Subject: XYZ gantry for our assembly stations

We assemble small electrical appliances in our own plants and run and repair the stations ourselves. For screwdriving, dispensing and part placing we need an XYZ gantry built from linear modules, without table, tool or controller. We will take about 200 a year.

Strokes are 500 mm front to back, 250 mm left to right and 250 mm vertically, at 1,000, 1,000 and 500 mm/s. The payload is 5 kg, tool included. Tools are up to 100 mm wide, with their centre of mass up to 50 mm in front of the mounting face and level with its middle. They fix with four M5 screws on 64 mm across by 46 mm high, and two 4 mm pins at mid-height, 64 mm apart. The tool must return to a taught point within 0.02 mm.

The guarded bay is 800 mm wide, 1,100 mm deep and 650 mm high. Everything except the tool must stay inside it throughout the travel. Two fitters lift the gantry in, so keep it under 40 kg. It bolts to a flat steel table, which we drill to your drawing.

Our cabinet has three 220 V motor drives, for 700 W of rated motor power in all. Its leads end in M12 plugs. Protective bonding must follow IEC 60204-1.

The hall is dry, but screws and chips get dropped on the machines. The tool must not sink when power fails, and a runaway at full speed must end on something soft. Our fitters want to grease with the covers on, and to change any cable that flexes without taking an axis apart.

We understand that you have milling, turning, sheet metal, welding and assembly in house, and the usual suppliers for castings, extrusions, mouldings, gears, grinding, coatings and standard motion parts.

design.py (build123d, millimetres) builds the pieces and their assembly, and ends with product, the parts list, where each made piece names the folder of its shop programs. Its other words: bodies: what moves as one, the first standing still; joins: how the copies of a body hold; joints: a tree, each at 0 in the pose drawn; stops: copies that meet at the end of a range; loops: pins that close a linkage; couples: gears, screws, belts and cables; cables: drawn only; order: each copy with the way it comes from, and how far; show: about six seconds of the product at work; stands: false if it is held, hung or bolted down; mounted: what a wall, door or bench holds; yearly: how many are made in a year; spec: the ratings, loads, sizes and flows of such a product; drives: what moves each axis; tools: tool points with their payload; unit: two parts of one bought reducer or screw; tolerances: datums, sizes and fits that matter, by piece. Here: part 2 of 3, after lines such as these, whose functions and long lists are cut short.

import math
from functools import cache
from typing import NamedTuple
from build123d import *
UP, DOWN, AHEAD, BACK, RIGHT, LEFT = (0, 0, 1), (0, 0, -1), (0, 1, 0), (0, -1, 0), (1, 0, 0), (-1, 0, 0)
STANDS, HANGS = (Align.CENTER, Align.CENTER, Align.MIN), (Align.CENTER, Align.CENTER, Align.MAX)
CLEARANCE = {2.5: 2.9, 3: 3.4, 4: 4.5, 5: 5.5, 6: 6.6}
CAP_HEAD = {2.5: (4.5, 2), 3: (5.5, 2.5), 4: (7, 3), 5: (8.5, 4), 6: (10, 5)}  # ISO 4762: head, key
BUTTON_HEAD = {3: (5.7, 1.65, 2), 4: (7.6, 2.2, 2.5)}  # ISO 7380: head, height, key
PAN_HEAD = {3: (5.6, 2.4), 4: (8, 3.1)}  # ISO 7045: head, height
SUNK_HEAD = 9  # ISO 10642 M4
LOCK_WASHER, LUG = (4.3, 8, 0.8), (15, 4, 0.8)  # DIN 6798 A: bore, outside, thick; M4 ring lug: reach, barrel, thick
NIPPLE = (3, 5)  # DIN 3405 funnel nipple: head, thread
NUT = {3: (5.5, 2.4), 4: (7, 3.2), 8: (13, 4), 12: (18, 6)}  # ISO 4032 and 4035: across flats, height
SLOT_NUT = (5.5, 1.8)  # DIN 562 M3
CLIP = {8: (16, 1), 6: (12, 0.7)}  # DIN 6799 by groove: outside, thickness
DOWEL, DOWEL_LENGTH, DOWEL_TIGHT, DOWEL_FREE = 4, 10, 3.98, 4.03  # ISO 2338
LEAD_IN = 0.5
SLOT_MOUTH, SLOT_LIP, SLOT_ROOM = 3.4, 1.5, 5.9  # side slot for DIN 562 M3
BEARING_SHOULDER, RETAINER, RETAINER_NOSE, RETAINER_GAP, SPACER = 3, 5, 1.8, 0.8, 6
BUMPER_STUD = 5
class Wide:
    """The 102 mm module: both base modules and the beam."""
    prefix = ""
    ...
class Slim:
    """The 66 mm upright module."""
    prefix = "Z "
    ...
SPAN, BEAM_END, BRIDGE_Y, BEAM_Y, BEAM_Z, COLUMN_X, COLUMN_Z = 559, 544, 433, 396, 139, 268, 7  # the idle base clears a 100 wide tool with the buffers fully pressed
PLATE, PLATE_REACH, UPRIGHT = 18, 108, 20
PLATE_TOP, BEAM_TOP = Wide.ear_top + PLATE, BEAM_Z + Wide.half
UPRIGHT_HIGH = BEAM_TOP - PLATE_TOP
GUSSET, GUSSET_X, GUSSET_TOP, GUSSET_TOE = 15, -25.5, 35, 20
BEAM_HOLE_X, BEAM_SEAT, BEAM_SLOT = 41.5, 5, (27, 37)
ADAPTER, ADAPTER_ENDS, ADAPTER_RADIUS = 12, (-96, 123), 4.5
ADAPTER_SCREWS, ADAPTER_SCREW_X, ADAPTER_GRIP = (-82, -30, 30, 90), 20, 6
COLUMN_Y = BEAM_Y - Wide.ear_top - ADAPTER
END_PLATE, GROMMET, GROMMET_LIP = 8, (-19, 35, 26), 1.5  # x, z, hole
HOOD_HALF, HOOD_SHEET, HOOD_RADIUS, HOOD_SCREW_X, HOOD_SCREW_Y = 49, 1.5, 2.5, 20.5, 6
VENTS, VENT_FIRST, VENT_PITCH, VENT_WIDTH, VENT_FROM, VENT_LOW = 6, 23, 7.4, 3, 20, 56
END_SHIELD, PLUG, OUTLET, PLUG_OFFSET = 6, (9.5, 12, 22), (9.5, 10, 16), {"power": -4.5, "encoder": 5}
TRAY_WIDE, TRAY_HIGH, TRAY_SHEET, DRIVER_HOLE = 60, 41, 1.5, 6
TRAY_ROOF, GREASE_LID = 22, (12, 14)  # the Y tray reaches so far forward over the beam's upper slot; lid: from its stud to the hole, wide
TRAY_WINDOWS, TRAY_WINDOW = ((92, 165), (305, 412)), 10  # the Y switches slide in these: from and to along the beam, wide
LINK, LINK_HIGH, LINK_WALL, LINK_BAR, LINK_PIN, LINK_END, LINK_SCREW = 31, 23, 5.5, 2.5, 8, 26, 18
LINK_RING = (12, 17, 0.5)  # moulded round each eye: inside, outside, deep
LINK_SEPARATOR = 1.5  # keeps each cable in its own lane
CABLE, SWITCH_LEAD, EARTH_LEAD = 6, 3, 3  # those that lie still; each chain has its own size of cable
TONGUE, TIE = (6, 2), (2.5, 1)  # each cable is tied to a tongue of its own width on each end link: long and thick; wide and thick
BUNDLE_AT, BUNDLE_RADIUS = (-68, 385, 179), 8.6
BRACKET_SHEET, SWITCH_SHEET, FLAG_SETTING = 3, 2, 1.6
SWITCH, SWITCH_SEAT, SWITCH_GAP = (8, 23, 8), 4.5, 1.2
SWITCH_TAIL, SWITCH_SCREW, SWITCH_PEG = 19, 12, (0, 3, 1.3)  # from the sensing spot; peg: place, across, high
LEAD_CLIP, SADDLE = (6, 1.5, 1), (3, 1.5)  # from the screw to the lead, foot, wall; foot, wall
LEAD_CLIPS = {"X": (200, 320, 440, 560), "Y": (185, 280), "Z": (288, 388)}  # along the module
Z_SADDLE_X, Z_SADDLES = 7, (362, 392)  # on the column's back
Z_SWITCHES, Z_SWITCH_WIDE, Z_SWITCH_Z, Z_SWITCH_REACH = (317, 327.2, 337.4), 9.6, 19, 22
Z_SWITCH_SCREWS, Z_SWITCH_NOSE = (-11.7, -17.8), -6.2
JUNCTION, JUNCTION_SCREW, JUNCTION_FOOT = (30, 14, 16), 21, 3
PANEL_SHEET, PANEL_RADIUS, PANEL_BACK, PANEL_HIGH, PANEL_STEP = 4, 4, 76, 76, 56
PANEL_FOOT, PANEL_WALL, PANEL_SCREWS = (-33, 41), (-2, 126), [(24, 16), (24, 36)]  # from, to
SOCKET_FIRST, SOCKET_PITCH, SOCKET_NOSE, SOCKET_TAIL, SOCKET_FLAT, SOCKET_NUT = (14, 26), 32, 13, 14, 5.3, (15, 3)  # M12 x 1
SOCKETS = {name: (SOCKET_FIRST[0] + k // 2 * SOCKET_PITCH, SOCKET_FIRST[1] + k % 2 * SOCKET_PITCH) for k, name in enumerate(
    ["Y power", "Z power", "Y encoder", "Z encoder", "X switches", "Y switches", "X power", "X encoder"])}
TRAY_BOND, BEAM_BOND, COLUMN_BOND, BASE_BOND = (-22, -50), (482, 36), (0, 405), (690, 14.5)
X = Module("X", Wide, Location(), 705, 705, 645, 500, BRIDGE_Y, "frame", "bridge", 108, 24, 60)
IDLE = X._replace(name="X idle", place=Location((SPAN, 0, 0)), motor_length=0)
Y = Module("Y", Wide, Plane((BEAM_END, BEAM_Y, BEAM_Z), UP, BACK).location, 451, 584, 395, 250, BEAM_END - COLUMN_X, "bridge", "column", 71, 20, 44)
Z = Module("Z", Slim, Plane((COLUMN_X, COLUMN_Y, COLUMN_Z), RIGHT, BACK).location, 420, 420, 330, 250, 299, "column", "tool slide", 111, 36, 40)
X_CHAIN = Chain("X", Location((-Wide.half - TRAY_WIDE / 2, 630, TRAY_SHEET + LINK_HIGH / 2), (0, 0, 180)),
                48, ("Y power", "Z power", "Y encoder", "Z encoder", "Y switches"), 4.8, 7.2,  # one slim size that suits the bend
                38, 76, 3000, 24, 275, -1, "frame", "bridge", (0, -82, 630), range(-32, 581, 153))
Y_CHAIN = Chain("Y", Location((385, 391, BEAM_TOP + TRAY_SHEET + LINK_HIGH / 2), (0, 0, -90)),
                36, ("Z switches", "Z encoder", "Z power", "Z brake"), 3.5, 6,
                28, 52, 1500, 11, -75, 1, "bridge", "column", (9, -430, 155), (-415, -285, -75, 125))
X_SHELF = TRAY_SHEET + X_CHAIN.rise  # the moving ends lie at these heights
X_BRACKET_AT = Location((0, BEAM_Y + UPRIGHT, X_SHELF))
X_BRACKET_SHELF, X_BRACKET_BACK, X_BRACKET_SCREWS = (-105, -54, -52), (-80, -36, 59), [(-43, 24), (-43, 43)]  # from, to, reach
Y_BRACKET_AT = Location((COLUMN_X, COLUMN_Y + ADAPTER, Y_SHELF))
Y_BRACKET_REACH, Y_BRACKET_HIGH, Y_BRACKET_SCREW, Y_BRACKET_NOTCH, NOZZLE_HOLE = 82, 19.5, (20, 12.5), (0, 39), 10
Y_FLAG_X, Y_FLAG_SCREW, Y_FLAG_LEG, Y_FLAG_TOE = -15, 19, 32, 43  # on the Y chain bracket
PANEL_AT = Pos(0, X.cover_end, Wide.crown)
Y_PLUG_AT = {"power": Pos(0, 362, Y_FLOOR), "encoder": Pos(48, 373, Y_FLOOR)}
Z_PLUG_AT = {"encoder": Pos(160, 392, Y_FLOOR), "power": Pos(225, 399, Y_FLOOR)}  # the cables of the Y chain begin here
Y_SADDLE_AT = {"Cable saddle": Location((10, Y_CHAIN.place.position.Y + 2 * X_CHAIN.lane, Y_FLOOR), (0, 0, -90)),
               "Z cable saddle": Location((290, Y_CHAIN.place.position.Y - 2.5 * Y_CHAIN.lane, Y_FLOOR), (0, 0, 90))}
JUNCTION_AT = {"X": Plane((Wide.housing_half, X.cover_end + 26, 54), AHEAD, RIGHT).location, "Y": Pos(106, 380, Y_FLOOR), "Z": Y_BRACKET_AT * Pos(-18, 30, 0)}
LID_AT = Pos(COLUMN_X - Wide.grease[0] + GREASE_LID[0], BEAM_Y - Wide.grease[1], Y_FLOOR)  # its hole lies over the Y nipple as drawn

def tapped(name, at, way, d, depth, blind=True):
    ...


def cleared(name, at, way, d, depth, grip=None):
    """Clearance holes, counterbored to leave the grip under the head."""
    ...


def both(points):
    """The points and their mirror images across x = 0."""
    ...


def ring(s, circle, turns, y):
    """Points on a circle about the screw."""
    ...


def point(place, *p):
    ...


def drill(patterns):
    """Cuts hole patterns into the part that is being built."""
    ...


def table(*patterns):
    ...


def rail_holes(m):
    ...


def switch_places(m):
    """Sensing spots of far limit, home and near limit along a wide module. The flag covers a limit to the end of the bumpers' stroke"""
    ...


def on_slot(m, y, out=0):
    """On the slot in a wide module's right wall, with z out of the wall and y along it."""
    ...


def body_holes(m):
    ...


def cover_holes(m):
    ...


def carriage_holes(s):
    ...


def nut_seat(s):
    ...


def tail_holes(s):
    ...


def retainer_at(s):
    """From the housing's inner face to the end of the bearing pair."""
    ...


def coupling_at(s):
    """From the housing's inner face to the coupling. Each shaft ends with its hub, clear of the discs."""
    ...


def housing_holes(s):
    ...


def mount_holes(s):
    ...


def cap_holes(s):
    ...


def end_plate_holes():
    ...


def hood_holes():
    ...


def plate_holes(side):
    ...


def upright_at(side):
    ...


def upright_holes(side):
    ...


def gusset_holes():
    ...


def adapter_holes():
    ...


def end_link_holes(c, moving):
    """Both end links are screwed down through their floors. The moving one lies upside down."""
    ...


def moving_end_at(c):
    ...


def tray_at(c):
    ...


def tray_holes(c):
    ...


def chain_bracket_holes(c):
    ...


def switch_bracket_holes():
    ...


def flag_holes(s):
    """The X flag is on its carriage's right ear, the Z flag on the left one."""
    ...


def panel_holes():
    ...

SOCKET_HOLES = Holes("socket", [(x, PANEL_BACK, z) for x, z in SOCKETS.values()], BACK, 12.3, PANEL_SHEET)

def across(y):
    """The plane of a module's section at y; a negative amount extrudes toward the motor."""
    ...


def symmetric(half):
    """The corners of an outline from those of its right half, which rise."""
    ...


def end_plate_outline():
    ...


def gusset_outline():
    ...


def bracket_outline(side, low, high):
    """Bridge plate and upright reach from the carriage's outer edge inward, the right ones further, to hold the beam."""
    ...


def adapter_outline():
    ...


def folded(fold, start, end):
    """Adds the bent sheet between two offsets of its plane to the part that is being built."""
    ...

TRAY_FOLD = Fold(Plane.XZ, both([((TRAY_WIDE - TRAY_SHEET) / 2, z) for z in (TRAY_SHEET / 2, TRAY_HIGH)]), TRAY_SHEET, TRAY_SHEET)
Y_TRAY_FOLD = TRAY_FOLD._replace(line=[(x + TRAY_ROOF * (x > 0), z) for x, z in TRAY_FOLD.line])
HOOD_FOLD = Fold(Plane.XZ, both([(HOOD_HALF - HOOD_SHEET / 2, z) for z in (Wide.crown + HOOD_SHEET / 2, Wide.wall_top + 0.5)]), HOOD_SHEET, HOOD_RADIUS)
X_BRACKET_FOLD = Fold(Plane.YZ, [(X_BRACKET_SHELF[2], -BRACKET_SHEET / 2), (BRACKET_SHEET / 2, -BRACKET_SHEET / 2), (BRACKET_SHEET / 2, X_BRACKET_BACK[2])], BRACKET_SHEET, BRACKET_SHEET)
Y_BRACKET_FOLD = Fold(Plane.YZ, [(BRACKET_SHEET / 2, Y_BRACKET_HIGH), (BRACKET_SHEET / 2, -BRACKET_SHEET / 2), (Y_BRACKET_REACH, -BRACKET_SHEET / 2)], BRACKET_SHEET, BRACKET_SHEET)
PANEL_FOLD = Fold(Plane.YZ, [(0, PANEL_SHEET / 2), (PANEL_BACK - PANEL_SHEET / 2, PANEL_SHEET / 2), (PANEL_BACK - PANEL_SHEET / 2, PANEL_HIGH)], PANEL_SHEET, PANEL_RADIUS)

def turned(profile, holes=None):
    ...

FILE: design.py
def make_end_plate():
    with BuildPart() as part:
        extrude(across(0) * end_plate_outline(), amount=END_PLATE, dir=AHEAD)
        with Locations(across(END_PLATE / 2) * Pos(*GROMMET[:2])):
            Hole(GROMMET[2] / 2)
        drill(end_plate_holes())
    return part.part


def make_motor_cover():
    with BuildPart() as part:
        folded(HOOD_FOLD, Y.cover_end - Y.body_end - END_PLATE, 0)
        with BuildSketch(Plane.XY.offset(VENT_LOW)):
            with Locations(*[(-VENT_FROM - HOOD_HALF / 2, VENT_FIRST + k * VENT_PITCH) for k in range(VENTS)]):  # in the lower half only
                SlotOverall(HOOD_HALF, VENT_WIDTH)
        extrude(amount=Wide.crown, mode=Mode.SUBTRACT)
        drill(hood_holes())
    return part.part


# ---------------------------------------------------------------- pieces between the modules
def bridge_plate(side):
    with BuildPart() as part:
        extrude(bracket_outline(side, -Wide.carriage / 2, Wide.carriage / 2), amount=PLATE)
        drill(plate_holes(side))
    return part.part


def upright(side):
    with BuildPart() as part:
        extrude(across(0) * bracket_outline(side, 0, UPRIGHT_HIGH), amount=UPRIGHT, dir=AHEAD)
        drill(upright_holes(side))
    return part.part


def make_left_bridge_plate():
    return bridge_plate(1)


def make_right_bridge_plate():
    return bridge_plate(-1)


def make_left_upright():
    return upright(1)


def make_right_upright():
    return upright(-1)


def make_gusset():
    with BuildPart() as part:
        extrude(Plane.YZ * gusset_outline(), amount=GUSSET / 2, both=True)
        drill(gusset_holes())
    return part.part


def make_adapter():
    with BuildPart() as part:
        extrude(adapter_outline(), amount=ADAPTER)
        drill(adapter_holes())
    return part.part


def tray(c):
    with BuildPart() as part:
        folded(Y_TRAY_FOLD if c is Y_CHAIN else TRAY_FOLD, -c.tray[2], -c.tray[1])
        fillet(part.edges().filter_by(Axis.X).group_by(Axis.Z)[-1], TRAY_SHEET)
        if c is Y_CHAIN:
            for start, end in TRAY_WINDOWS:
                with BuildSketch(Plane(tray_at(c).inverse() * on_slot(Y, (start + end) / 2))):
                    RectangleRounded(TRAY_WINDOW, end - start, 2)
                extrude(amount=TRAY_SHEET, mode=Mode.SUBTRACT)
        drill(tray_holes(c))
    return part.part


def make_x_tray():
    return tray(X_CHAIN)


def make_y_tray():
    return tray(Y_CHAIN)


def make_grease_lid():
    """Closes the hole in the Y tray over the grease nipple. Its stud is at the origin."""
    reach, wide = GREASE_LID
    with BuildPart() as part:
        with Locations((-reach / 2, 0, 0)):
            Box(reach + wide, wide, JUNCTION_FOOT, align=STANDS)
        fillet(part.edges().filter_by(Axis.Z), 3)
        Hole(CLEARANCE[3] / 2)
    return part.part


def make_x_chain_bracket():
    (left, shelf_right, reach), (back_left, right, high) = X_BRACKET_SHELF, X_BRACKET_BACK
    with BuildPart() as part:
        folded(X_BRACKET_FOLD, left, right)
        with Locations((back_left, -10, 0)):
            Box(back_left - left, 20, 2 * high, align=(Align.MAX, Align.MIN, Align.CENTER), mode=Mode.SUBTRACT)
        with Locations((shelf_right, 0, PLATE_TOP - X_SHELF + 2)):  # clears the bridge plate
            Box(right - shelf_right, -2 * reach, high, align=(Align.MIN, Align.CENTER, Align.MAX), mode=Mode.SUBTRACT)
        fillet(part.edges().filter_by(Axis.Z).group_by(Axis.Y)[0] + part.edges().filter_by(Axis.Y).group_by(Axis.Z)[-1], 2)
        drill(chain_bracket_holes(X_CHAIN))
    return part.part


def make_y_chain_bracket():
    with BuildPart() as part:
        folded(Y_BRACKET_FOLD, -Slim.half, Slim.half)
        with Locations(Y_BRACKET_NOTCH):
            Box(Slim.half, Y_BRACKET_REACH, BRACKET_SHEET, align=(Align.MAX, Align.MIN, Align.MAX), mode=Mode.SUBTRACT)
        fillet(part.edges().filter_by(Axis.Z).group_by(Axis.Y)[-1] + part.edges().filter_by(Axis.Y).group_by(Axis.Z)[-1], ADAPTER_RADIUS)
        with BuildSketch(across(0)):  # slots set the flag's gap to the switches
            with Locations(*both([Y_BRACKET_SCREW])):
                SlotCenterToCenter(FLAG_SETTING, CLEARANCE[4], rotation=90)
        extrude(amount=-BRACKET_SHEET, mode=Mode.SUBTRACT)
        drill({name: h for name, h in chain_bracket_holes(Y_CHAIN).items() if h.way == DOWN})
    return part.part


def make_connector_panel():
    with BuildPart() as part:
        folded(PANEL_FOLD, PANEL_FOOT[0], PANEL_WALL[1])
        for x, side in ((PANEL_FOOT[1], (Align.MIN, Align.MAX)), (PANEL_WALL[0], (Align.MAX, Align.MIN))):  # the cables go down on both sides
            with Locations((x, PANEL_STEP, 0)):
                Box(PANEL_WALL[1], PANEL_BACK, PANEL_HIGH, align=(*side, Align.MIN), mode=Mode.SUBTRACT)
        fillet(part.edges().filter_by(Axis.Z).filter_by_position(Axis.Y, 0, PANEL_STEP) + part.edges().filter_by(Axis.Y).group_by(Axis.Z)[-1], 3)
        with BuildSketch(*[Plane(at) for at in SOCKET_HOLES.seats()]):  # a flat keeps each socket from turning
            Circle(SOCKET_HOLES.d / 2)
            split(bisect_by=Plane.YZ.offset(SOCKET_FLAT + 0.15), keep=Keep.BOTTOM)
        extrude(amount=-PANEL_SHEET, mode=Mode.SUBTRACT)
        drill(panel_holes())
    return part.part


# ---------------------------------------------------------------- bought parts
RACE, RACE_DROP = 1.2, 2.4  # ball race in a rail's side


@cache
def make_rail(m):
    wide, high = m.size.rail
    with BuildPart() as part:
        with BuildSketch(across(0)):
            Rectangle(wide, high, align=(Align.CENTER, Align.MIN))
            with Locations(*both([(wide / 2, high - RACE_DROP)])):
                Circle(RACE, mode=Mode.SUBTRACT)
        extrude(amount=-m.rail_length)
        drill(rail_holes(m))
    return part.part


def block_holes(s):
    return table(tapped("carriage", both([(s.block_holes / 2, y * s.block_holes / 2, s.block[2]) for y in (-1, 1)]), DOWN, 3, 4, False))


@cache
def make_guide_block(s):
    (wide, long, top), (rail_wide, rail_high), low = s.block, s.rail, 3
    with BuildPart() as part:
        with Locations((0, 0, low)):
            Box(wide, long - 13, top - low, align=STANDS)
            Box(wide - 1, long, top - low - 0.5, align=STANDS)  # ball returns and wipers
        with BuildSketch(across(0)):
            Rectangle(rail_wide + 0.6, rail_high + 0.3, align=(Align.CENTER, Align.MIN))
            with Locations(*both([(rail_wide / 2, rail_high - RACE_DROP)])):
                Circle(RACE - 0.03, mode=Mode.SUBTRACT)
        extrude(amount=long, both=True, mode=Mode.SUBTRACT)
        drill(block_holes(s))
    return part.part


def tail_bearing_at(s):
    return s.cap + s.tail - 1 - s.floating[2]


def locknut_thread(m):
    """From and to, along the module."""
    start = m.housing_at + retainer_at(m.size) + SPACER
    return start - 3, start + NUT[m.size.fixed[0]][1] + 1


def make_ball_screw(m):
    """With its ends machined for the bearings, the clip, the locknut and the coupling. The ball track is left plain"""
    s, tail = m.size, tail_bearing_at(m.size)
    ends = [tail - 4, tail - CLIP[s.clip][1] - 0.05, tail, tail + s.floating[2], m.housing_at + BEARING_SHOULDER, locknut_thread(m)[1], m.housing_at + coupling_at(s) + s.coupling[2]]
    diameters = [s.floating[0], s.clip, s.floating[0], s.screw, s.fixed[0], s.shaft_end]
    with BuildPart() as part:
        for d, start, end in zip(diameters, ends, ends[1:]):
            with Locations((0, 0, start)):
                Cylinder(d / 2, end - start, align=STANDS)
        rims = part.edges().filter_by(GeomType.CIRCLE).sort_by(Axis.Z)
        chamfer([rims[0], rims[-1]], LEAD_IN)
    return part.part


def make_ball_nut(s):
    across_flange, flats, thick = s.nut_flange
    with BuildPart() as part:
        with BuildSketch():
            Circle(across_flange / 2)
            Rectangle(across_flange, flats, mode=Mode.INTERSECT)
        extrude(amount=-thick)
        Cylinder(s.nut[0] / 2 - 0.02, s.nut[1], align=STANDS)
        chamfer(part.edges().sort_by(Axis.Z)[-1], LEAD_IN)
        Hole(s.screw / 2 + 0.05)
        with Locations(*[(x, z - s.axis) for x, _, z in ring(s, s.nut_circle, s.nut_turns + s.nut_spare, 0)]):
            Hole(CLEARANCE[s.nut_screw] / 2)
        with Locations((0, 0, s.grease[0] - nut_seat(s))):  # a groove and a port lead the carriage's grease way to the balls
            Torus(s.nut[0] / 2 + 1, 2, mode=Mode.SUBTRACT)
            Cylinder(1, s.nut[0], rotation=(90, 0, 0), align=STANDS, mode=Mode.SUBTRACT)
    return part.part


def make_nipple(s):
    head, thread = NIPPLE
    with BuildPart() as part:
        with BuildSketch():
            RegularPolygon(s.nipple / 2 + 1, 6, major_radius=False)
        extrude(amount=head)
        Cylinder(s.nipple / 2, thread, align=HANGS)
        with Locations((0, 0, head)):  # its ball valve is left out
            CounterSinkHole(0.75, s.nipple / 2)
    return part.part


def make_bearing_ring(size, outer):
    inside, outside, wide = size
    split = inside + 0.32 * (outside - inside)
    with BuildPart() as part:
        Cylinder((outside if outer else split) / 2, wide, align=STANDS)
        if outer:
            chamfer(part.edges().filter_by(GeomType.CIRCLE), 0.3)
            with Locations((0, 0, 0), (0, 0, wide)):
                Hole(outside / 2 - 2, 0.3)  # the shields lie below the faces
        with Locations((0, 0, wide / 2)):  # the row of balls
            Cylinder(split / 2 + 0.5 + 0.05 * outer, 2 + 0.06 * outer, mode=Mode.SUBTRACT if outer else Mode.ADD)
        Hole(split / 2 + 0.05 if outer else inside / 2)
    return part.part


def coupling_holes(s):
    outside, long, hub = s.coupling
    hubs = (hub / 2, long - hub / 2)
    return table(cleared("clamp", [(s.clamp_x, -outside / 2, z) for z in hubs], AHEAD, s.clamp, outside / 2, s.clamp_seat),
                 tapped("thread", [(s.clamp_x, 0.5, z) for z in hubs], AHEAD, s.clamp, outside / 2 - 1, False))


def make_coupling(s):
    """Two slit clamping hubs, with a disc pack on each side of the middle ring."""
    outside, long, hub = s.coupling
    with BuildPart() as part:
        with Locations((0, 0, hub / 2), (0, 0, long - hub / 2)):
            Cylinder(outside / 2, hub)
            Box(outside, 1, hub, align=(Align.MIN, Align.CENTER, Align.CENTER), mode=Mode.SUBTRACT)
        with Locations((0, 0, long / 2)):
            Cylinder(outside / 2 - 2, long - 2 * hub)
            Cylinder(outside / 2, long - 2 * hub - 3)
        Hole(s.shaft_end / 2)
        with Locations((0, 0, hub)):
            Cylinder(s.shaft[0] / 2, long, align=STANDS, mode=Mode.SUBTRACT)
            Cylinder(s.shaft[0] / 2 + 0.5, long - 2 * hub, align=STANDS, mode=Mode.SUBTRACT)
        drill(coupling_holes(s))
    return part.part


def motor_outline(s):
    """Square with hollow corners, so that a straight driver reaches the flange screws."""
    with BuildSketch() as outline:
        Rectangle(s.frame, s.frame)
        chamfer(outline.vertices(), s.frame * 0.18)
        with PolarLocations(s.motor_circle / 2, 4, 45):
            Circle(CAP_HEAD[s.motor_screw][0] / 2 + 0.6, mode=Mode.SUBTRACT)
    return outline.sketch


def shield_at(m):
    return m.motor_length - m.encoder - END_SHIELD


def flange_outline(s):
    with BuildSketch() as outline:
        Rectangle(s.frame, s.frame)
        chamfer(outline.vertices(), 2)
        with PolarLocations(s.motor_circle / 2, 4, 45):
            Circle(CLEARANCE[s.motor_screw] / 2, mode=Mode.SUBTRACT)
    return outline.sketch


def make_motor_flange(s):
    with BuildPart() as part:
        extrude(flange_outline(s), amount=s.motor_flange)
        Cylinder(s.pilot[0] / 2 - 0.02, s.pilot[1], align=HANGS)
        Hole(s.shaft[0] / 2 + 0.05)
    return part.part


def make_motor_stator(m):
    s = m.size
    with BuildPart() as part:
        extrude(Plane.XY.offset(s.motor_flange) * motor_outline(s), amount=shield_at(m) - s.motor_flange)
        if s.motor_foot:
            extrude(Plane.XY.offset(s.motor_flange) * flange_outline(s), amount=s.motor_foot)
        Hole(0.3 * s.frame)
    return part.part


def make_motor_shield(m):
    with BuildPart() as part:
        extrude(Plane.XY.offset(shield_at(m)) * motor_outline(m.size), amount=END_SHIELD)
        Hole(m.size.shaft[0] / 2 + 0.05)
    return part.part


def make_motor_encoder(m):
    start = m.motor_length - m.encoder
    with BuildPart() as part:
        extrude(Plane.XY.offset(start) * motor_outline(m.size).scale(m.encoder_across / m.size.frame), amount=m.encoder)
        chamfer(part.faces().sort_by(Axis.Z)[-1].edges(), 0.6)
        with Locations((0, 0, start)):
            Hole(m.size.shaft[0] / 2 + 0.5, 11)
    return part.part


BRAKE = 20


def make_motor_brake(m):
    with BuildPart() as part:
        with Locations((0, 0, shield_at(m))):
            Cylinder(0.3 * m.size.frame, BRAKE, align=HANGS)
            Hole(m.size.shaft[0] / 2 + 0.1)
    return part.part


def make_motor_rotor(m):
    s = m.size
    with BuildPart() as part:
        with Locations((0, 0, -s.shaft[1])):
            Cylinder(s.shaft[0] / 2, s.shaft[1] + m.motor_length - m.encoder + 10, align=STANDS)
        chamfer(part.edges().filter_by(GeomType.CIRCLE), LEAD_IN)
        with Locations((0, 0, s.motor_flange + 1)):
            Cylinder(0.3 * s.frame - 0.5, shield_at(m) - s.motor_flange - 2 - BRAKE * (m is Z), align=STANDS)
    return part.part


def plug_size(m):
    """The Y motor lies between the beam's walls, so it is the kind with flying leads."""
    return OUTLET if m is Y else PLUG


def plug_at(m, which):
    """On the motor's side, in the motor's own frame."""
    body, end = (m.size.frame, shield_at(m) + 3) if which == "power" else (m.encoder_across, m.motor_length - 2)
    high, _, long = plug_size(m)
    return Pos((body + high) / 2, PLUG_OFFSET[which], end - long / 2)


def make_motor_outlet(size=OUTLET):
    with BuildPart() as part:
        Box(*size)
        chamfer(part.faces().sort_by(Axis.X)[-1].edges(), 1)
    return part.part


def make_motor_plug():
    with BuildPart() as part:
        add(make_motor_outlet(PLUG))
        with Locations(Plane.YZ.offset(PLUG[0] / 2)):
            with GridLocations(1, 12, 1, 2):
                Hole(1.8, 1)  # captive screws
    return part.part


def cheek(outer, reach):
    """One layer of a chain link's side, round its own pin at the origin. The next link's eye turns in its hollow end."""
    high = LINK_HIGH / 2
    with BuildSketch() as side:
        Circle(high)
        if abs(reach) == LINK:
            way = math.copysign(1, reach)
            Polygon(*[(way * y, z) for y, z in [(0, -high), (LINK - 5, -high), (LINK - 10.5, 0), (LINK - 10.5, high), (0, high)][::int(way)]], align=None)
            with Locations((reach, 0)):
                Circle(high + 0.5, mode=Mode.SUBTRACT)
        else:
            with Locations((reach / 2, 0)):
                Rectangle(abs(reach), LINK_HIGH)
        if outer:
            Circle(LINK_PIN / 2 + 0.15, mode=Mode.SUBTRACT)
    return side.sketch


CHEEK = 2.6


def eye_cheek(c, reach):
    extrude(Plane.YZ.offset(c.wide / 2) * cheek(True, reach), amount=CHEEK, dir=LEFT)
    inside, outside, deep = LINK_RING
    with BuildSketch(Plane.YZ.offset(c.wide / 2)) as groove:
        Circle(outside / 2)
        Circle(inside / 2, mode=Mode.SUBTRACT)
    extrude(groove.sketch, amount=deep, dir=LEFT, mode=Mode.SUBTRACT)


def pin_cheek(c, y, reach):
    plane = Plane.YZ.offset(c.wide / 2 - LINK_WALL).shift_origin((c.wide / 2 - LINK_WALL, y, 0))
    extrude(plane * cheek(False, reach), amount=CHEEK, dir=RIGHT)
    with Locations(plane):
        Cylinder(LINK_PIN / 2, LINK_WALL - 0.5, align=STANDS)


@cache
def make_chain_link(c):
    with BuildPart() as part:
        eye_cheek(c, LINK)
        pin_cheek(c, LINK, -LINK)
        with Locations(((c.wide - LINK_WALL) / 2, LINK / 2, 0)):
            Box(LINK_WALL, LINK - LINK_HIGH - 2, LINK_HIGH)
        mirror(about=Plane.YZ)
        for way, long in ((1, 11), (-1, 20)):  # the short bar lies inside the bend
            with Locations((0, LINK / 2, way * (LINK_HIGH - LINK_BAR) / 2)):
                Box(c.wide - 2 * LINK_WALL - 0.6, long, LINK_BAR)
                Box(c.wide - LINK_WALL, LINK - LINK_HIGH - 2, LINK_BAR)
        with Locations((0, LINK / 2, 0)):
            with GridLocations(c.lane, 1, len(c.cables) - 1, 1):
                Box(LINK_SEPARATOR, LINK - LINK_HIGH - 2, LINK_HIGH)
    return part.part


def make_end_link(c, moving):
    way = 1 if moving else -1
    with BuildPart() as part:
        eye_cheek(c, LINK_END) if moving else pin_cheek(c, 0, -LINK_END)
        mirror(about=Plane.YZ)
        with Locations((0, way * (LINK_END - 6.5), way * (LINK_HIGH - LINK_BAR) / 2)):
            Box(c.wide, 13, LINK_BAR)
        (long, thick), wide, under = TONGUE, c.cable, c.cable / 2
        with Locations((0, way * (LINK_END - 1.5), way * (LINK_HIGH / 2 + under) / 2)):
            Box(c.wide - LINK_WALL, 3, LINK_HIGH / 2 - under)
        with Locations(*[(x, way * (LINK_END + long / 2), way * (under + thick / 2)) for x in c.lanes.values()]):
            Box(wide, long, thick)
            with Locations((0, way * (long + thick) / 2, way * thick / 2)):  # hook that keeps the tie on
                Box(wide, thick, 2 * thick)
        drill(end_link_holes(c, moving))
    return part.part


@cache
def make_cable_tie(d):
    """Drawn round one cable, which lies at z = 0, and the tongue under it."""
    wide, thick = TIE
    with BuildPart() as part:
        with BuildSketch(across(0)):
            for more, mode in ((thick, Mode.ADD), (0, Mode.SUBTRACT)):
                half = d / 2 + more
                Rectangle(2 * half, half + TONGUE[1], align=(Align.CENTER, Align.MAX), mode=mode)
                Circle(half, mode=mode)
        extrude(amount=wide / 2, both=True)
        with Locations((0, 0, (d + thick) / 2)):
            Box(4.5, 4.5, 3, align=STANDS)
    return part.part


def make_bundle_tie():
    (wide, thick), inside = TIE, BUNDLE_RADIUS
    with BuildPart() as part:
        Cylinder(inside + thick, wide)
        with Locations((0, inside + 2, 0)):
            Box(4.5, 3.5, 4.5)
        Hole(inside)
    return part.part


@cache
def make_cable_clamp(size, d, ways):
    """A nylon clamp with one screw at the origin. It presses its cables on the face that it is screwed to."""
    (pitch, foot, wall), wide = size, 8
    lanes = [(k + 1) * pitch for k in range(ways)]
    with BuildPart() as part:
        with BuildSketch(across(0)) as section:
            start, end = lanes[0] - d / 2 - 0.7, lanes[-1] + d / 2 + 0.7
            Polygon((-3.5, 0), (end, 0), (end, d + wall), (start, d + wall), (start, foot), (-3.5, foot), align=None)
            fillet(section.vertices().group_by(Axis.Y)[-1], d / 2)
            with Locations(*[(x, 0) for x in lanes]):
                SlotOverall(2 * d, d, rotation=90, mode=Mode.SUBTRACT)
        extrude(amount=wide / 2, both=True)
        Hole(CLEARANCE[3] / 2)
    return part.part


@cache
def make_lug():
    (hole, outside, _), (reach, barrel, thick) = LOCK_WASHER, LUG
    with BuildPart() as part:
        Cylinder(outside / 2, thick, align=STANDS)
        Box(reach, barrel - 1, thick, align=(Align.MIN, Align.CENTER, Align.MIN))
        with Locations(Plane((reach, 0, (barrel + thick / 2) / 2), z_dir=LEFT)):
            Cylinder(barrel / 2, reach / 2, align=STANDS)
        Hole(hole / 2)
    return part.part


@cache
def make_lock_washer():
    """Drawn flat, without its teeth"""
    hole, outside, thick = LOCK_WASHER
    with BuildPart() as part:
        Cylinder(outside / 2, thick, align=STANDS)
        Hole(hole / 2)
    return part.part


@cache
def make_bumper(s):
    with BuildPart() as part:
        Cylinder(s.bumper[0] / 2, s.bumper[1], align=STANDS)
        fillet(part.edges().sort_by(Axis.Z)[-1], 1)
        Cylinder(s.bumper_stud / 2, BUMPER_STUD, align=HANGS)
    return part.part


def make_switch():
    with BuildPart() as part:
        with Locations((0, SWITCH_TAIL - SWITCH[1] / 2, 0)):
            Box(*SWITCH, align=STANDS)
        fillet(part.edges().filter_by(Axis.Z), 1)
        with Locations((0, SWITCH_PEG[0], 0)):
            Cylinder(SWITCH_PEG[1] / 2, SWITCH_PEG[2], align=HANGS)
        drill(table(cleared("foot", [(0, SWITCH_SCREW, SWITCH[2])], DOWN, 3, SWITCH[2], SWITCH_SEAT)))
    return part.part


Z_SWITCH_HOLES = table(tapped("bracket", [(x, 0, 0) for x in Z_SWITCH_SCREWS], DOWN, 3, 6, False))


def make_z_switch():
    with BuildPart() as part:
        with Locations((-Z_SWITCH_REACH / 2 - 0.5, 0, 0)):
            Box(Z_SWITCH_REACH - 3, 8, 7, align=HANGS)
        with Locations((Z_SWITCH_NOSE, 0, 0)):
            Cylinder(1.75, SWITCH_SHEET, align=STANDS)
        drill(Z_SWITCH_HOLES)
    return part.part


def make_junction_plug():
    """A mated pair of nylon housings with a screw foot."""
    with BuildPart() as part:
        Box(*JUNCTION, align=STANDS)
        chamfer(part.faces().sort_by(Axis.Z)[-1].edges(), 1.5)
        with Locations((JUNCTION_SCREW, 0, 0)):
            Box(12, 10, JUNCTION_FOOT, align=STANDS)
            Hole(CLEARANCE[3] / 2)
    return part.part


@cache
def make_socket():
    """z = 0 is the panel's outer face; the collar bears on its inner one."""
    with BuildPart() as part:
        with BuildSketch(Plane.XY.offset(-PANEL_SHEET)):
            RegularPolygon(SOCKET_NUT[0] / 2, 6, major_radius=False)
        extrude(amount=-4)
        with Locations((0, 0, -SOCKET_TAIL)):
            Cylinder(6, SOCKET_TAIL + SOCKET_NOSE, align=STANDS)
        with Locations((SOCKET_FLAT, 0, SOCKET_NOSE)):
            Box(2, 12, SOCKET_NOSE + PANEL_SHEET, align=(Align.MIN, Align.CENTER, Align.MAX), mode=Mode.SUBTRACT)
        with BuildSketch(Plane.XY.offset(SOCKET_NOSE)):
            Circle(4.3)
            with Locations((0, 4.3)):
                Rectangle(1.5, 2, mode=Mode.SUBTRACT)
        extrude(amount=-8, mode=Mode.SUBTRACT)
    return part.part


def make_socket_nut():
    return make_nut(12, SOCKET_NUT)


def make_grommet(hole, wall):
    r, lip = hole / 2, GROMMET_LIP
    return turned([(r - lip, -lip), (r + 2, -lip), (r + 2, 0), (r, 0), (r, wall), (r + 2, wall), (r + 2, wall + lip), (r - lip, wall + lip)])


def key_socket(top, key, depth):
    with BuildSketch(Plane.XY.offset(top)) as hexagon:
        RegularPolygon(key / 2, 6, major_radius=False)
    extrude(hexagon.sketch, amount=-depth, mode=Mode.SUBTRACT)


@cache
def make_cap_screw(d, length):
    head, key = CAP_HEAD[d]
    with BuildPart() as part:
        Cylinder(head / 2, d, align=STANDS)
        chamfer(part.edges().sort_by(Axis.Z)[-1], d / 10)
        Cylinder(d / 2, length, align=HANGS)
        key_socket(d, key, 0.55 * d)
    return part.part


@cache
def make_button_screw(d, length):
    head, high, key = BUTTON_HEAD[d]
    with BuildPart() as part:
        with BuildSketch(Plane.XZ):
            with BuildLine():
                Polyline((0.4 * d, high), (0, high), (0, -length), (d / 2, -length), (d / 2, 0), (head / 2, 0), (head / 2, 0.15 * high))
                RadiusArc((0.4 * d, high), (head / 2, 0.15 * high), d)
            make_face()
        revolve(axis=Axis.Z)
        key_socket(high, key, 0.6 * high)
    return part.part


@cache
def make_pan_screw(d, length):
    head, high = PAN_HEAD[d]
    with BuildPart() as part:
        Cylinder(head / 2, high, align=STANDS)
        fillet(part.edges().sort_by(Axis.Z)[-1], 0.6 * high)
        Cylinder(d / 2, length, align=HANGS)
        for plane in (Plane.XZ, Plane.YZ):  # cross recess
            with BuildSketch(plane):
                Polygon(*symmetric([(d / 6, high / 3), (d / 2, high)]), align=None)
            extrude(amount=d / 8, both=True, mode=Mode.SUBTRACT)
    return part.part


@cache
def make_sunk_screw(length):
    with BuildPart() as part:
        Cone(2, SUNK_HEAD / 2, SUNK_HEAD / 2 - 2, align=HANGS)
        Cylinder(2, length, align=HANGS)
        key_socket(0, 2.5, 1.8)
    return part.part


def make_nut(d, size=None):
    flats, high = size or NUT[d]
    with BuildPart() as part:
        with BuildSketch():
            RegularPolygon(flats / 2, 6, major_radius=False)
        extrude(amount=high)
        Hole(d / 2)
    return part.part


def make_slot_nut():
    with BuildPart() as part:
        Box(SLOT_NUT[0], SLOT_NUT[0], SLOT_NUT[1], align=HANGS)
        Hole(1.5)
    return part.part


@cache
def make_pin(d, length):
    with BuildPart() as part:
        Cylinder(d / 2, length, align=STANDS)
        chamfer(part.edges().filter_by(GeomType.CIRCLE), d / 10)
    return part.part


def make_clip(groove):
    outside, thick = CLIP[groove]
    with BuildPart() as part:
        with BuildSketch():
            Circle(outside / 2)
            Circle(groove / 2, mode=Mode.SUBTRACT)
            Rectangle(outside, 0.85 * groove, align=(Align.MIN, Align.CENTER), mode=Mode.SUBTRACT)
        extrude(amount=thick)
    return part.part


# ---------------------------------------------------------------- how a drag chain rolls
def bisect(rising, low, high):
    for _ in range(28):
        middle = (low + high) / 2
        low, high = (middle, high) if rising(middle) < 0 else (low, middle)
    return middle


def chain_pins(c, moved=0):
    """(y, z) of each pin with the axis moved so far: along the tray, round the bend and back in a flat arch."""
    r, arch, end = c.radius, c.camber, c.end + c.way * moved

    def laid(bend):
        back = max(bend - end, 1)
        far = max(math.hypot(back, c.rise - r), r)
        wrap = math.atan2(back, c.rise - r) + math.acos((far ** 2 + r ** 2 - 2 * arch * r) / (2 * (arch - r) * far))

        def at(run):
            turn = min(max(run - bend, 0) / r, wrap)
            last = turn + max(run - bend - wrap * r, 0) / arch
            return min(run, bend) + (r - arch) * math.sin(turn) + arch * math.sin(last), r + (arch - r) * math.cos(turn) - arch * math.cos(last)
        runs = [0]
        for _ in range(c.links):
            runs.append(bisect(lambda run: math.dist(at(run), at(runs[-1])) - LINK, runs[-1] + LINK, runs[-1] + 1.2 * LINK))
        return [at(run) for run in runs]
    return laid(bisect(lambda bend: laid(bend)[-1][0] - end, 0, c.links * LINK))


def chain_headings(c, moved=0):
    pins = chain_pins(c, moved)
    return [math.degrees(math.atan2(b[1] - a[1], b[0] - a[0])) % 360 for a, b in zip(pins, pins[1:])]


def chain_bends(c, moved=0):
    headings = chain_headings(c, moved)
    return {f"{c.letter} link {k + 1}": b - a for k, (a, b) in enumerate(zip([0, *headings], headings))}


def link_places(c):
    return {body: c.place * Location((0, *pin), (heading, 0, 0)) for body, pin, heading in zip(chain_bends(c), chain_pins(c), chain_headings(c))}


# ---------------------------------------------------------------- where each copy sits
class Copy(NamedTuple):
    name: str
    piece: str
    unit: str
    body: str
    place: Location


COPIES = []

def fit(piece, unit, body, origin, *at):
    for place in at or [Location()]:
        COPIES.append(Copy(f"{piece}-{len(places(piece)) + 1}", piece, unit, body, origin * place))


def places(piece):
    return [c.place for c in COPIES if c.piece == piece]


def copies(piece, unit=None):
    return [c.name for c in COPIES if c.piece == piece and unit in (None, c.unit)]


def sized(m, piece):
    """The name of a piece that the modules of one size share."""
    return m.size.prefix + piece if m.size.prefix else piece.capitalize()


def on_axis(s, y):
    return Location((0, y, s.axis), (-90, 0, 0))


def motor_at(m):
    return m.place * on_axis(m.size, m.cover_end + m.size.mount) * Rot(0, 0, 180 * (m is Y))


def motor_screws(m):
    """The rear one of the Z motor holds an earth lug too."""
    s = m.size
    *others, last = (m.place * Pos(0, m.cover_end, 0) * at for at in mount_holes(s)["motor"].seats(-s.motor_flange - s.motor_foot))
    return [*others, last * Pos(0, 0, (LUG[2] + LOCK_WASHER[2]) * (m is Z))]


def motor_parts(m):
    return ["flange", "stator", "shield", "encoder"] + ["brake"] * (m is Z)


def fit_guide(m):
    """Body, rails, carriage, supports, cover and cap: all that the idle module has too."""
    s, holes = m.size, body_holes(m)
    tail, housing, slide = (m.place * Pos(0, y, 0) for y in (s.cap, m.housing_at, m.at))
    fixed, moving = (m.name, m.base), (m.name, m.slide)
    fit(f"{m.letter} body", *fixed, m.place)
    for x in s.rails:
        rail = m.place * Pos(x, m.rail_at, s.seat)
        fit(f"{m.letter} rail", *fixed, rail)
        fit(sized(m, "rail screw"), *fixed, rail, *rail_holes(m)["rail"].seats())
        fit(sized(m, "guide block"), *moving, slide, *[Pos(x, y, s.seat) for y in s.blocks])
    fit(sized(m, "carriage"), *moving, slide)
    fit("Carriage screw", *moving, slide, *carriage_holes(s)["block"].seats())
    for piece, which, at, own in (("tail support", "tail", tail, tail_holes(s)), ("bearing housing", "housing", housing, housing_holes(s))):
        fit(sized(m, piece), *fixed, at)
        if s is Wide:
            fit("Support screw", *fixed, at, *own["hold-down"].seats())
            fit("Bumper", *moving, slide, *carriage_holes(s)[which + " bumper"].seats())
        else:
            fit("Z bumper", *fixed, at, *own[which + " bumper"].seats())
    if m in (X, Y):
        fit("Carriage dowel", *moving, slide, *carriage_holes(s)["ear dowel"].seats(DOWEL_LENGTH / 2))
    if s is Wide:
        fit("Support dowel", *fixed, m.place, *holes["support dowel"].seats(DOWEL_LENGTH / 2))
    else:
        fit("Z support screw, thread lock", *fixed, m.place, *holes["left side"].seats(), *holes["right side"].seats())
    fit(f"{m.letter} cover", *fixed, m.place)
    fit("Cover screw", *fixed, m.place, *cover_holes(m)["cover"].seats())
    for at in [m.place] + [m.place * Location((0, m.body_end + s.cap, 0), (0, 0, 180))] * (m is IDLE):
        fit(sized(m, "end cap"), *fixed, at)
        fit(sized(m, "cap screw"), *fixed, at, *cap_holes(s)["cap"].seats())


def fit_drive(m):
    """Ball screw, grease nipple, bearings, coupling and motor"""
    s = m.size
    housing, mount, slide = (m.place * Pos(0, y, 0) for y in (m.housing_at, m.cover_end, m.at))
    fixed, moving, turning = (m.name, m.base), (m.name, m.slide), (m.name, f"{m.name} screw")
    pair = [on_axis(s, BEARING_SHOULDER + k * s.fixed[2]) for k in range(2)]
    fit(f"{m.name} ball screw", *turning, m.place, on_axis(s, 0))
    fit(f"{m.name} ball nut", *moving, slide, on_axis(s, nut_seat(s)))
    fit(sized(m, "flange screw"), *moving, slide, *carriage_holes(s)["ball nut"].seats(-s.nut_flange[2]))
    fit(sized(m, "grease nipple"), *moving, slide, *carriage_holes(s)["nipple"].seats())
    for which, body in (("inner", turning), ("outer", fixed)):
        fit(sized(m, f"fixed bearing {which} ring"), *body, housing, *pair)
        fit(sized(m, f"tail bearing {which} ring"), *body, m.place, on_axis(s, tail_bearing_at(s)))
    fit(sized(m, "clip"), *turning, m.place, on_axis(s, tail_bearing_at(s) - CLIP[s.clip][1]))
    fit(sized(m, "retainer"), *fixed, housing, on_axis(s, retainer_at(s)))
    fit("Retainer screw", *fixed, housing, *housing_holes(s)["retainer"].seats())
    fit(sized(m, "spacer"), *turning, housing, on_axis(s, retainer_at(s)))
    fit(sized(m, "locknut, thread lock"), *turning, housing, on_axis(s, retainer_at(s) + SPACER))
    fit(sized(m, "coupling"), *turning, housing, on_axis(s, coupling_at(s)))
    fit(sized(m, "clamp screw"), *turning, housing * on_axis(s, coupling_at(s)), *coupling_holes(s)["clamp"].seats())
    fit("Mount dowel", *fixed, housing, *housing_holes(s)["mount dowel"].seats(DOWEL_LENGTH / 2))
    fit(sized(m, "motor mount"), *fixed, mount)
    fit(sized(m, "mount screw"), *fixed, mount, *mount_holes(s)["mount"].seats())
    fit(sized(m, "motor screw"), *fixed, Location(), *motor_screws(m))
    for part in motor_parts(m):
        fit(f"{m.name} motor {part}", *fixed, motor_at(m))
    for which in PLUG_OFFSET:
        fit("Y motor outlet" if m is Y else f"{m.name} {which} plug", *fixed, motor_at(m), plug_at(m, which))
    fit(f"{m.name} motor rotor", *turning, motor_at(m))


def fit_switches(m):
    """Those of X and Y slide in the slot of the right wall, which on the beam lies under the tray. Clips hold the far one's lead"""
    on, sheet = (m.name, m.base), TRAY_SHEET * (m is Y)
    for y in switch_places(m):
        fit("Limit switch", *on, on_slot(m, y))
        fit("Switch screw", *on, on_slot(m, y + SWITCH_SCREW, SWITCH_SEAT))
        fit("Slot nut", *on, on_slot(m, y + SWITCH_SCREW, -SLOT_LIP))
    for y in LEAD_CLIPS[m.name]:
        fit("Lead clip", *on, on_slot(m, y, sheet), Rot(0, 0, 180 * (m is Y)))
        fit("Clip screw" if sheet else "Slot screw", *on, on_slot(m, y, sheet + LEAD_CLIP[1]))
        fit("Slot nut", *on, on_slot(m, y, -SLOT_LIP))


def fit_flags():
    for m, x, y in ((X, Wide.carriage_half, Wide.flag_y), (Z, -Slim.carriage_half, 0)):
        on = (m.name, m.slide, m.place * Pos(x, m.at + y, 0))
        fit(sized(m, "flag"), *on)
        fit("Flag screw", *on, *flag_holes(m.size)["flag"].seats())
    fit("Y flag", "Y", Y.slide, Y_BRACKET_AT, Pos(Y_FLAG_X, 0, 0))
    fit("Flag screw", "Y", Y.slide, Y_BRACKET_AT, *chain_bracket_holes(Y_CHAIN)["flag"].seats())


def fit_z_switches():
    """The three are delivered together near the top, and are set along the slot to suit the tool.

    The lowest becomes the lower limit, 280 further down at full stroke. Its spare lead is clipped behind the column and is then laid in the slot.
    """
    for at in body_holes(Z)["clip"].seats():
        fit("Lead clip", "Z", "column", Z.place * at, Rot(0, 0, 180))
        fit("Clip screw", "Z", "column", Z.place * at, Pos(0, 0, LEAD_CLIP[1]))
    holes = switch_bracket_holes()
    for y in Z_SWITCHES:
        on = ("Z", "column", Z.place * Pos(-Slim.half, y, 0))
        fit("Switch bracket", *on)
        fit("Z slot screw", *on, *holes["slot"].seats())
        fit("Slot nut", *on, *holes["slot"].seats(SWITCH_SHEET + SLOT_LIP))
        fit("Z limit switch", *on, Pos(0, 0, Z_SWITCH_Z))
        fit("Z switch screw", *on, *holes["switch"].seats())


def fit_motor_cover():
    plate, hood = (("Y", "bridge", Y.place * Pos(0, y, 0)) for y in (Y.body_end, Y.cover_end))
    fit("End plate", *plate)
    fit("End plate screw", *plate, *end_plate_holes()["cap"].seats())
    fit("Grommet", *plate, across(END_PLATE).location * Pos(*GROMMET[:2]))
    fit("Motor cover", *hood)
    fit("Sheet screw", *hood, *hood_holes()["hood"].seats())


def fit_bracket(side, name, m):
    plate, back = (name, "bridge", m.place * Pos(0, BRIDGE_Y, Wide.ear_top)), (name, "bridge", upright_at(side))
    fit(f"{name} bridge plate", *plate)
    fit("Plate screw", *plate, *plate_holes(side)["ear"].seats())
    fit("Upright dowel", *plate, *plate_holes(side)["upright dowel"].seats(DOWEL_LENGTH / 2))
    fit("Foot screw", *plate, *plate_holes(side)["bracket"].seats())
    fit(f"{name} upright", *back)
    fit("Gusset", *back, Pos(side * GUSSET_X, UPRIGHT, 0))
    fit("Gusset screw", *back, *upright_holes(side)["bracket"].seats())
    fit("Beam screw", *back, *upright_holes(side)["beam"].seats(-BEAM_SEAT))
    if side > 0:  # the right end floats on its screws, along the beam and in height
        fit("Beam dowel", *back, *upright_holes(side)["beam dowel"].seats(DOWEL_LENGTH / 2))


def fit_adapter():
    on, holes = ("Z", "column", Plane((COLUMN_X, COLUMN_Y + ADAPTER, BEAM_Z), RIGHT, BACK).location), adapter_holes()
    fit("Adapter", *on)
    fit("Adapter screw", *on, *holes["ear"].seats())
    fit("Column screw", *on, *holes["column"].seats())
    fit("Column dowel", *on, *holes["column dowel"].seats(DOWEL_LENGTH / 2))


def fit_chain(c):
    holes, own = tray_holes(c), chain_bracket_holes(c)
    on_tray, on_bracket = (f"{c.letter} tray", c.base, tray_at(c)), (c.letter, c.slide, X_BRACKET_AT if c is X_CHAIN else Y_BRACKET_AT)
    fit(f"{c.letter} tray", *on_tray)
    fit("Slot screw", *on_tray, *holes["slot"].seats())
    fit("Slot nut", *on_tray, *holes["slot"].seats(TRAY_SHEET + SLOT_LIP))
    fit("Tray stud", *on_tray, *holes["stud"].seats(TRAY_SHEET))
    fit("Stud nut", *on_tray, *holes["stud"].seats(-LINK_BAR))
    fit(f"{c.letter} chain fixed end", c.letter, c.base, c.place)
    for body, at in link_places(c).items():
        fit(f"{c.letter} chain link", c.letter, body, at)
    fit(f"{c.letter} chain moving end", c.letter, c.slide, moving_end_at(c))
    ties = [Pos(x, -LINK_END - TONGUE[0] * (0.25 + k % 2 / 2), 0) for k, x in enumerate(c.lanes.values())]
    fit(f"{c.letter} cable tie", c.letter, c.base, c.place, *ties)
    fit(f"{c.letter} cable tie", c.letter, c.slide, c.place * Pos(0, c.end, c.rise), *ties)
    fit(f"{c.letter} chain bracket", *on_bracket)
    fit("Bracket screw, thread lock", *on_bracket, *own["back"].seats())
    fit("End link screw", *on_bracket, *own["end link"].seats(-LINK_BAR))


def fit_connectors():
    on = ("X", "frame", PANEL_AT)
    fit("Connector panel", *on)
    fit("Panel screw", *on, *panel_holes()["foot"].seats())
    for name, at in zip(SOCKETS, SOCKET_HOLES.seats()):
        fit("Z power socket" if name == "Z power" else {"power": "Power socket", "encoder": "Encoder socket", "switches": "Switch socket"}[name[2:]], *on, at)
        fit("Socket nut", *on, at)
    for m in (X, Y, Z):
        fit("Junction plug", m.name, m.base, JUNCTION_AT[m.name])
    for m in (X, Z):
        fit("Junction screw", m.name, m.base, JUNCTION_AT[m.name], Pos(JUNCTION_SCREW, 0, JUNCTION_FOOT))
    for which, at in Y_PLUG_AT.items():
        fit(f"Y {which} plug", "Y", "bridge", at)
    for which, at in Z_PLUG_AT.items():
        fit(f"Z {which} junction plug", "Y", "bridge", at)
    for piece, at in Y_SADDLE_AT.items():
        fit(piece, "Y", "bridge", at)
    fit("Grease lid", "Y", "bridge", LID_AT)
    feet, saddles = tray_holes(Y_CHAIN)["foot"], body_holes(Z)["saddle"]
    fit("Tray stud", "Y tray", "bridge", tray_at(Y_CHAIN), *feet.seats(TRAY_SHEET))
    fit("Stud nut", "Y", "bridge", tray_at(Y_CHAIN), *feet.seats(-JUNCTION_FOOT))
    fit("Z cable saddle", "Z", "column", Z.place, *saddles.seats())
    fit("Saddle screw", "Z", "column", Z.place, *saddles.seats(-SADDLE[0]))
    fit("Bundle tie", "Y", "bridge", Pos(*BUNDLE_AT))


# Each earth lug lies on bare or plated metal, with x along its barrel. That of Y clamps the tray to the beam
STUD_LUGS = {"panel left": PANEL_AT * panel_holes()["bond"].seats()[0] * Rot(0, 0, 180), "panel right": PANEL_AT * panel_holes()["bond"].seats()[1],
             "X tray": tray_at(X_CHAIN) * tray_holes(X_CHAIN)["earth"].seats()[0] * Rot(0, 0, -90)}
SCREW_LUGS = {"X": Plane((Wide.cap_screws[0][0], X.body_end, Wide.cap_screws[0][1]), UP, AHEAD).location,
              "Y": Y.place * body_holes(Y)["earth"].seats(-TRAY_SHEET)[0], "Z": Z.place * Plane((*COLUMN_BOND, 0), AHEAD, DOWN).location}
MOTOR_LUG = Plane(point(motor_screws(Z)[-1], 0, 0, -LUG[2]), AHEAD, UP).location  # on its washer, which bites through the motor's paint
BASE_LUGS = {"X side": X.place * body_holes(X)["right earth"].seats()[0], "X idle": IDLE.place * body_holes(IDLE)["left earth"].seats()[0]}  # they face each other


def fit_earth():
    washer, head = Pos(0, 0, LUG[2]), Pos(0, 0, LUG[2] + LOCK_WASHER[2])
    for name, at in STUD_LUGS.items():
        unit, sheet = (name, TRAY_SHEET) if name == "X tray" else ("panel", PANEL_SHEET)
        for piece, place in (("Earth stud", Pos(0, 0, -sheet)), ("Earth lug", Location()), ("Earth washer", washer), ("Earth nut", head)):
            fit(piece, unit, "frame", at, place)
    for m in (X, Y, Z):
        for piece, place in (("Earth lug", Location()), ("Earth washer", washer), ("Earth screw", head)):
            fit(piece, m.name, m.base, SCREW_LUGS[m.name], place)
    for unit, at in BASE_LUGS.items():
        for piece, place in (("Earth lug", Location()), ("Earth washer", washer), ("Earth screw", head)):
            fit(piece, unit, "frame", at, place)
    fit("Earth washer", "Z motor", Z.base, MOTOR_LUG, Pos(0, 0, -LOCK_WASHER[2]))
    fit("Earth lug", "Z motor", Z.base, MOTOR_LUG)
    for piece, below in (("Earth stud", PANEL_SHEET), ("Earth washer", 0), ("Earth nut", -LOCK_WASHER[2])):
        fit(piece, "cabinet", "frame", PANEL_AT, *panel_holes()["earth"].seats(below))


for module in (X, IDLE, Y, Z):
    fit_guide(module)
for module in (X, Y, Z):
    fit_drive(module)
fit_switches(X)
fit_switches(Y)
fit_z_switches()
fit_flags()
fit_motor_cover()
fit_bracket(1, "Left", X)
fit_bracket(-1, "Right", IDLE)
fit_adapter()
fit_chain(X_CHAIN)
fit_chain(Y_CHAIN)
fit_connectors()
fit_earth()


# ---------------------------------------------------------------- cables
# Where each cable lies in the bundle at the beam's end: its angle round the middle one, and the height at which it turns into the tray.
BUNDLE = {"Y encoder": (None, 214), "Y switches": (0, 202), "Z encoder": (60, 205), "Z power": (120, 218), "Y power": (180, 219),
          "power lead": (235, 206), "encoder lead": (305, 202)}
SADDLED = ("Z power", "Z encoder", "Y switches")  # these run on along the Y tray, counted from their saddle's screw
# The cores of the cables in each chain
CORES = {"X": {"Y power": "4 x 0.5 mm2, screened, 300 V", "Z power": "6 x 0.25 mm2, screened, 300 V", "Y switches": "12 x 0.14 mm2",
               **dict.fromkeys(("Y encoder", "Z encoder"), "3 x 2 x 0.14 + 2 x 0.25 mm2, screened")},
         "Y": {"Z power": "4 x 0.25 mm2, screened, 300 V", "Z brake": "2 x 0.25 mm2, 300 V", "Z switches": "9 x 0.14 mm2",
               "Z encoder": "3 x 2 x 0.05 + 2 x 0.14 mm2, screened"}}


def way_of(place, way):
    return tuple(round(v, 6) for v in Vector(point(place, *way)) - place.position)


def run(body, d, *through, bend=3):
    """Points and directions of a cable laid round these corners, with bends of so many diameters."""
    at = [Vector(p) for p in through]
    ways = [(b - a).normalized() for a, b in zip(at, at[1:])]
    marks = [(at[0], ways[0])]
    for corner, before, after in zip(at[1:], ways, ways[1:]):
        tangent = bend * d * math.tan(math.radians(before.get_angle(after) / 2))
        marks += [(corner - before * tangent, before), (corner + after * tangent, after)]
    return [[body, [round(v, 2) for v in p], [round(v, 4) for v in way]] for p, way in [*marks, (at[-1], ways[-1])]]


def in_chain(c, lane):
    """Where a cable enters a chain, its points in the links, and where it leaves. It rounds the bend on the circle of the pins, clear of both bars."""
    outward = c.radius - math.sqrt(c.radius ** 2 - (LINK / 2) ** 2)
    inside = [[body, point(at, lane, LINK / 2, -outward), way_of(at, AHEAD)] for body, at in link_places(c).items()]
    return point(c.place, lane, -LINK_END, 0), inside, point(moving_end_at(c), lane, LINK_END, 0)


def socket_tail(name):
    return point(PANEL_AT, SOCKETS[name][0], PANEL_BACK - SOCKET_TAIL, SOCKETS[name][1])


def plug_mouth(m, which):
    return point(motor_at(m) * plug_at(m, which), 0, 0, plug_size(m)[2] / 2 * (1 if m is Y else -1))


def cable(d, through, finish="black rubber"):
    return {"d": d, "finish": finish, "through": through}


def flex_run(c, body, *through):
    """Where they lie still, the cables of a chain bend at four diameters."""
    return run(body, c.cable, *through, bend=4)


def flex_cable(c, name, through):
    return {"name": f"{name} in the {c.letter} chain: continuous-flex PUR cable rated 7.5 d, ETFE cores {CORES[c.letter][name]}", **cable(c.cable, through)}


def in_bundle(name, z=None):
    (turn, top), d = BUNDLE[name], X_CHAIN.cable if name in X_CHAIN.cables else CABLE
    return point(Location((*BUNDLE_AT[:2], z or top), (0, 0, turn or 0)), (BUNDLE_RADIUS - d / 2) * (turn is not None), 0, 0)


def along_tray(c, name, *places):
    """Points of one of a chain's cables on the floor of the Y tray, in line with its way under the saddle."""
    saddle, names = ("Cable saddle", SADDLED) if c is X_CHAIN else ("Z cable saddle", c.cables)
    return [(x, *point(Y_SADDLE_AT[saddle], (names.index(name) + 1) * c.lane, 0, c.cable / 2)[1:]) for x in places]


def x_chain_cable(name):
    """From its socket, down beside the X motor mount, through the X chain, up in the bundle and to its plug in the Y tray."""
    start, (enter, inside, leave) = socket_tail(name), in_chain(X_CHAIN, X_CHAIN.lanes[name])
    drop, (x, _, z) = X.cover_end + 28 + X_CHAIN.lanes[name], leave
    through = flex_run(X_CHAIN, "frame", start, (start[0], drop, start[2]), (-44, drop, 78), (-44, drop, 45), (x, drop, enter[2]), enter) + inside
    rise = [leave, (x, in_bundle(name)[1] + 30, z), in_bundle(name, z + 55), in_bundle(name)]
    if name in SADDLED:
        plug, aside = {"Z power": (Z_PLUG_AT["power"], 3), "Z encoder": (Z_PLUG_AT["encoder"], 0), "Y switches": (JUNCTION_AT["Y"], 2)}[name]
        end = point(plug, -JUNCTION[0] / 2, aside, 5)
        last = [*along_tray(X_CHAIN, name, -5, 66), (85, *end[1:]), end]
    else:
        end = point(Y_PLUG_AT[name[2:]], 0, 0, JUNCTION[2])
        last = [(*end[:2], end[2] + 22), end]
    return flex_cable(X_CHAIN, name, through + flex_run(X_CHAIN, "bridge", *rise, *last))


def y_chain_cable(name):
    """From its plug in the Y tray through the Y chain, to the junction plug or up the column's back to the motor. Brake and power share their plugs."""
    which, (enter, inside, out) = name[2:], in_chain(Y_CHAIN, Y_CHAIN.lanes[name])
    plug, aside = {"switches": (JUNCTION_AT["Y"], 2), "encoder": (Z_PLUG_AT["encoder"], -4), "power": (Z_PLUG_AT["power"], -3), "brake": (Z_PLUG_AT["power"], 3)}[which]
    start, saddle, (x, y, z) = point(plug, JUNCTION[0] / 2, aside, 11), Y_SADDLE_AT["Z cable saddle"].position.X, out
    floor = along_tray(Y_CHAIN, name, start[0] + 40, saddle + 20)
    through = flex_run(Y_CHAIN, "bridge", start, (start[0] + 16, *start[1:]), *floor, (enter[0] - 14, *enter[1:]), enter) + inside
    if which == "switches":
        end = point(JUNCTION_AT["Z"], 8, JUNCTION[1] / 2, LINK_HIGH / 2)
        return flex_cable(Y_CHAIN, name, through + flex_run(Y_CHAIN, "column", out, (end[0], y, z), end))
    mouth, aside, lane, lean, high = {"encoder": ("encoder", 0, 2, 4, 458), "power": ("power", -2, 3, 8, 445), "brake": ("power", 2, 4, 12, 445)}[which]
    end, back = point(Pos(*plug_mouth(Z, mouth)), aside, 0, 0), (COLUMN_X + Z_SADDLE_X + lane * Y_CHAIN.lane, COLUMN_Y + Y_CHAIN.cable / 2)
    climb = [(x - 26, y, z), (x - 26 + lean, y, z + 35), (*back, 350), (*back, high), (*end[:2], high + 32)]
    return flex_cable(Y_CHAIN, name, through + flex_run(Y_CHAIN, "column", out, *climb, end))


def y_motor_lead(which):
    """Out through the grommet, up in the bundle, and to its plug in the tray."""
    start, end, name = plug_mouth(Y, which), point(Y_PLUG_AT[which], -JUNCTION[0] / 2, 0, JUNCTION[2] / 2), f"{which} lead"
    x, y, z = start
    inside = [(x - 5, y, z), (-39, y, 114)] if which == "power" else [(-39, y, z)]
    return cable(CABLE, run("bridge", CABLE, start, *inside, (in_bundle(name)[0] + 6, y, 134), in_bundle(name, BUNDLE_AT[2] - 8),
                            in_bundle(name), (-32, *end[1:]), end))


def x_motor_cable(which):
    start, end = socket_tail(f"X {which}"), plug_mouth(X, which)
    turn = start[1] - {"power": 22, "encoder": 30}[which]
    return cable(CABLE, run("frame", CABLE, start, (start[0], turn, start[2]), (start[0] - 3, turn, end[2]), (end[0], 805, end[2]), end))


def x_switch_cable():
    start, end = socket_tail("X switches"), point(JUNCTION_AT["X"], 0, 0, JUNCTION[2])
    return cable(CABLE, run("frame", CABLE, start, (start[0], end[1], start[2]), (start[0], *end[1:]), end))


def switch_lead(m, k):
    """From a switch to the junction plug of its axis."""
    if m is Z:
        start, end = point(Z.place, -Slim.half - 5, Z_SWITCHES[k], Z_SWITCH_Z - 7), point(JUNCTION_AT["Z"], 2 + 4 * k, 0, JUNCTION[2])
        (x, _, z), left, back = start, COLUMN_X - ADAPTER_SCREW_X - LEAD_CLIP[0], COLUMN_Y + SWITCH_LEAD / 2
        right = left + 6 * SWITCH_LEAD + 1
        spare = [(x, back + 1, z), (left, back, z - 14), (left, back, 272), (right, back, 272), (right, back, 425), (left, back, 425), (left, back, 365), (*end[:2], 345)]
        return cable(SWITCH_LEAD, run(m.base, SWITCH_LEAD, start, *([(x, COLUMN_Y + 6, z), (end[0], end[1] - 14, z), (*end[:2], z - 50)] if k else spare), end))
    tail, lane = switch_places(m)[k] + SWITCH_TAIL, LEAD_CLIP[0] * (1, -1, 0)[k] * (1 if m is X else -1)
    out = TRAY_SHEET * (m is Y) + SWITCH_LEAD / 2 if lane else SWITCH[2] / 2
    on_wall = lambda aside, y, out: point(on_slot(m, y), aside, 0, out)
    way = [on_wall(0, tail, SWITCH[2] / 2)] + [on_wall(0, tail + 3, SWITCH[2] / 2), on_wall(lane, tail + 13, out)] * bool(lane)
    if m is X:
        end = point(JUNCTION_AT["X"], lane - 2, -JUNCTION[1] / 2, 12)
        way += [on_wall(lane, m.body_end + 4, out), (*end[:2], Wide.slot_z - lane)]
    else:
        end, turn = point(JUNCTION_AT["Y"], 0, 0.7 * lane, JUNCTION[2]), on_wall(lane, TRAY_WINDOWS[1][1], out)
        way += [turn, (*turn[:2], end[2] + 10), (*end[:2], end[2] + 10)]
    return cable(SWITCH_LEAD, run(m.base, SWITCH_LEAD, *way, end))


def earth_leads():
    """Panel to X tray and to X body; X body to idle body, across the table; the Y plug's earth pole to Y tray and beam; the Z motor's frame to the Z body"""
    lugs = {**STUD_LUGS, **SCREW_LUGS, **BASE_LUGS, "Z motor": MOTOR_LUG}
    at = lambda name, beyond=0: point(lugs[name], LUG[0] + beyond, 0, LUG[1] / 2)
    plug = point(Y_PLUG_AT["power"], JUNCTION[0] / 2, -2, 11)
    ways = [("frame", at("panel left"), at("panel left", 24), (-60, at("panel left")[1], 50), at("X tray", 16), at("X tray")),
            ("frame", at("panel right"), at("panel right", 22), at("X", 8), at("X")),
            ("frame", at("X side"), at("X side", 15), (90, 720, 2), (470, 720, 2), at("X idle", 15), at("X idle")),
            ("bridge", at("Y"), at("Y", 4), (plug[0] + 14, *plug[1:]), plug),
            ("column", at("Z"), at("Z", 5), at("Z motor", 10), at("Z motor"))]
    return [cable(EARTH_LEAD, run(body, EARTH_LEAD, *points), "green plastic") for body, *points in ways]


# ---------------------------------------------------------------- order of assembly
def put(names, way, travel=40):
    return {"put": names, "from": list(way), "travel": travel}


def group(name, steps, way, travel=80):
    return [{"group": name, "steps": steps}, put(["@" + name], way, travel)]
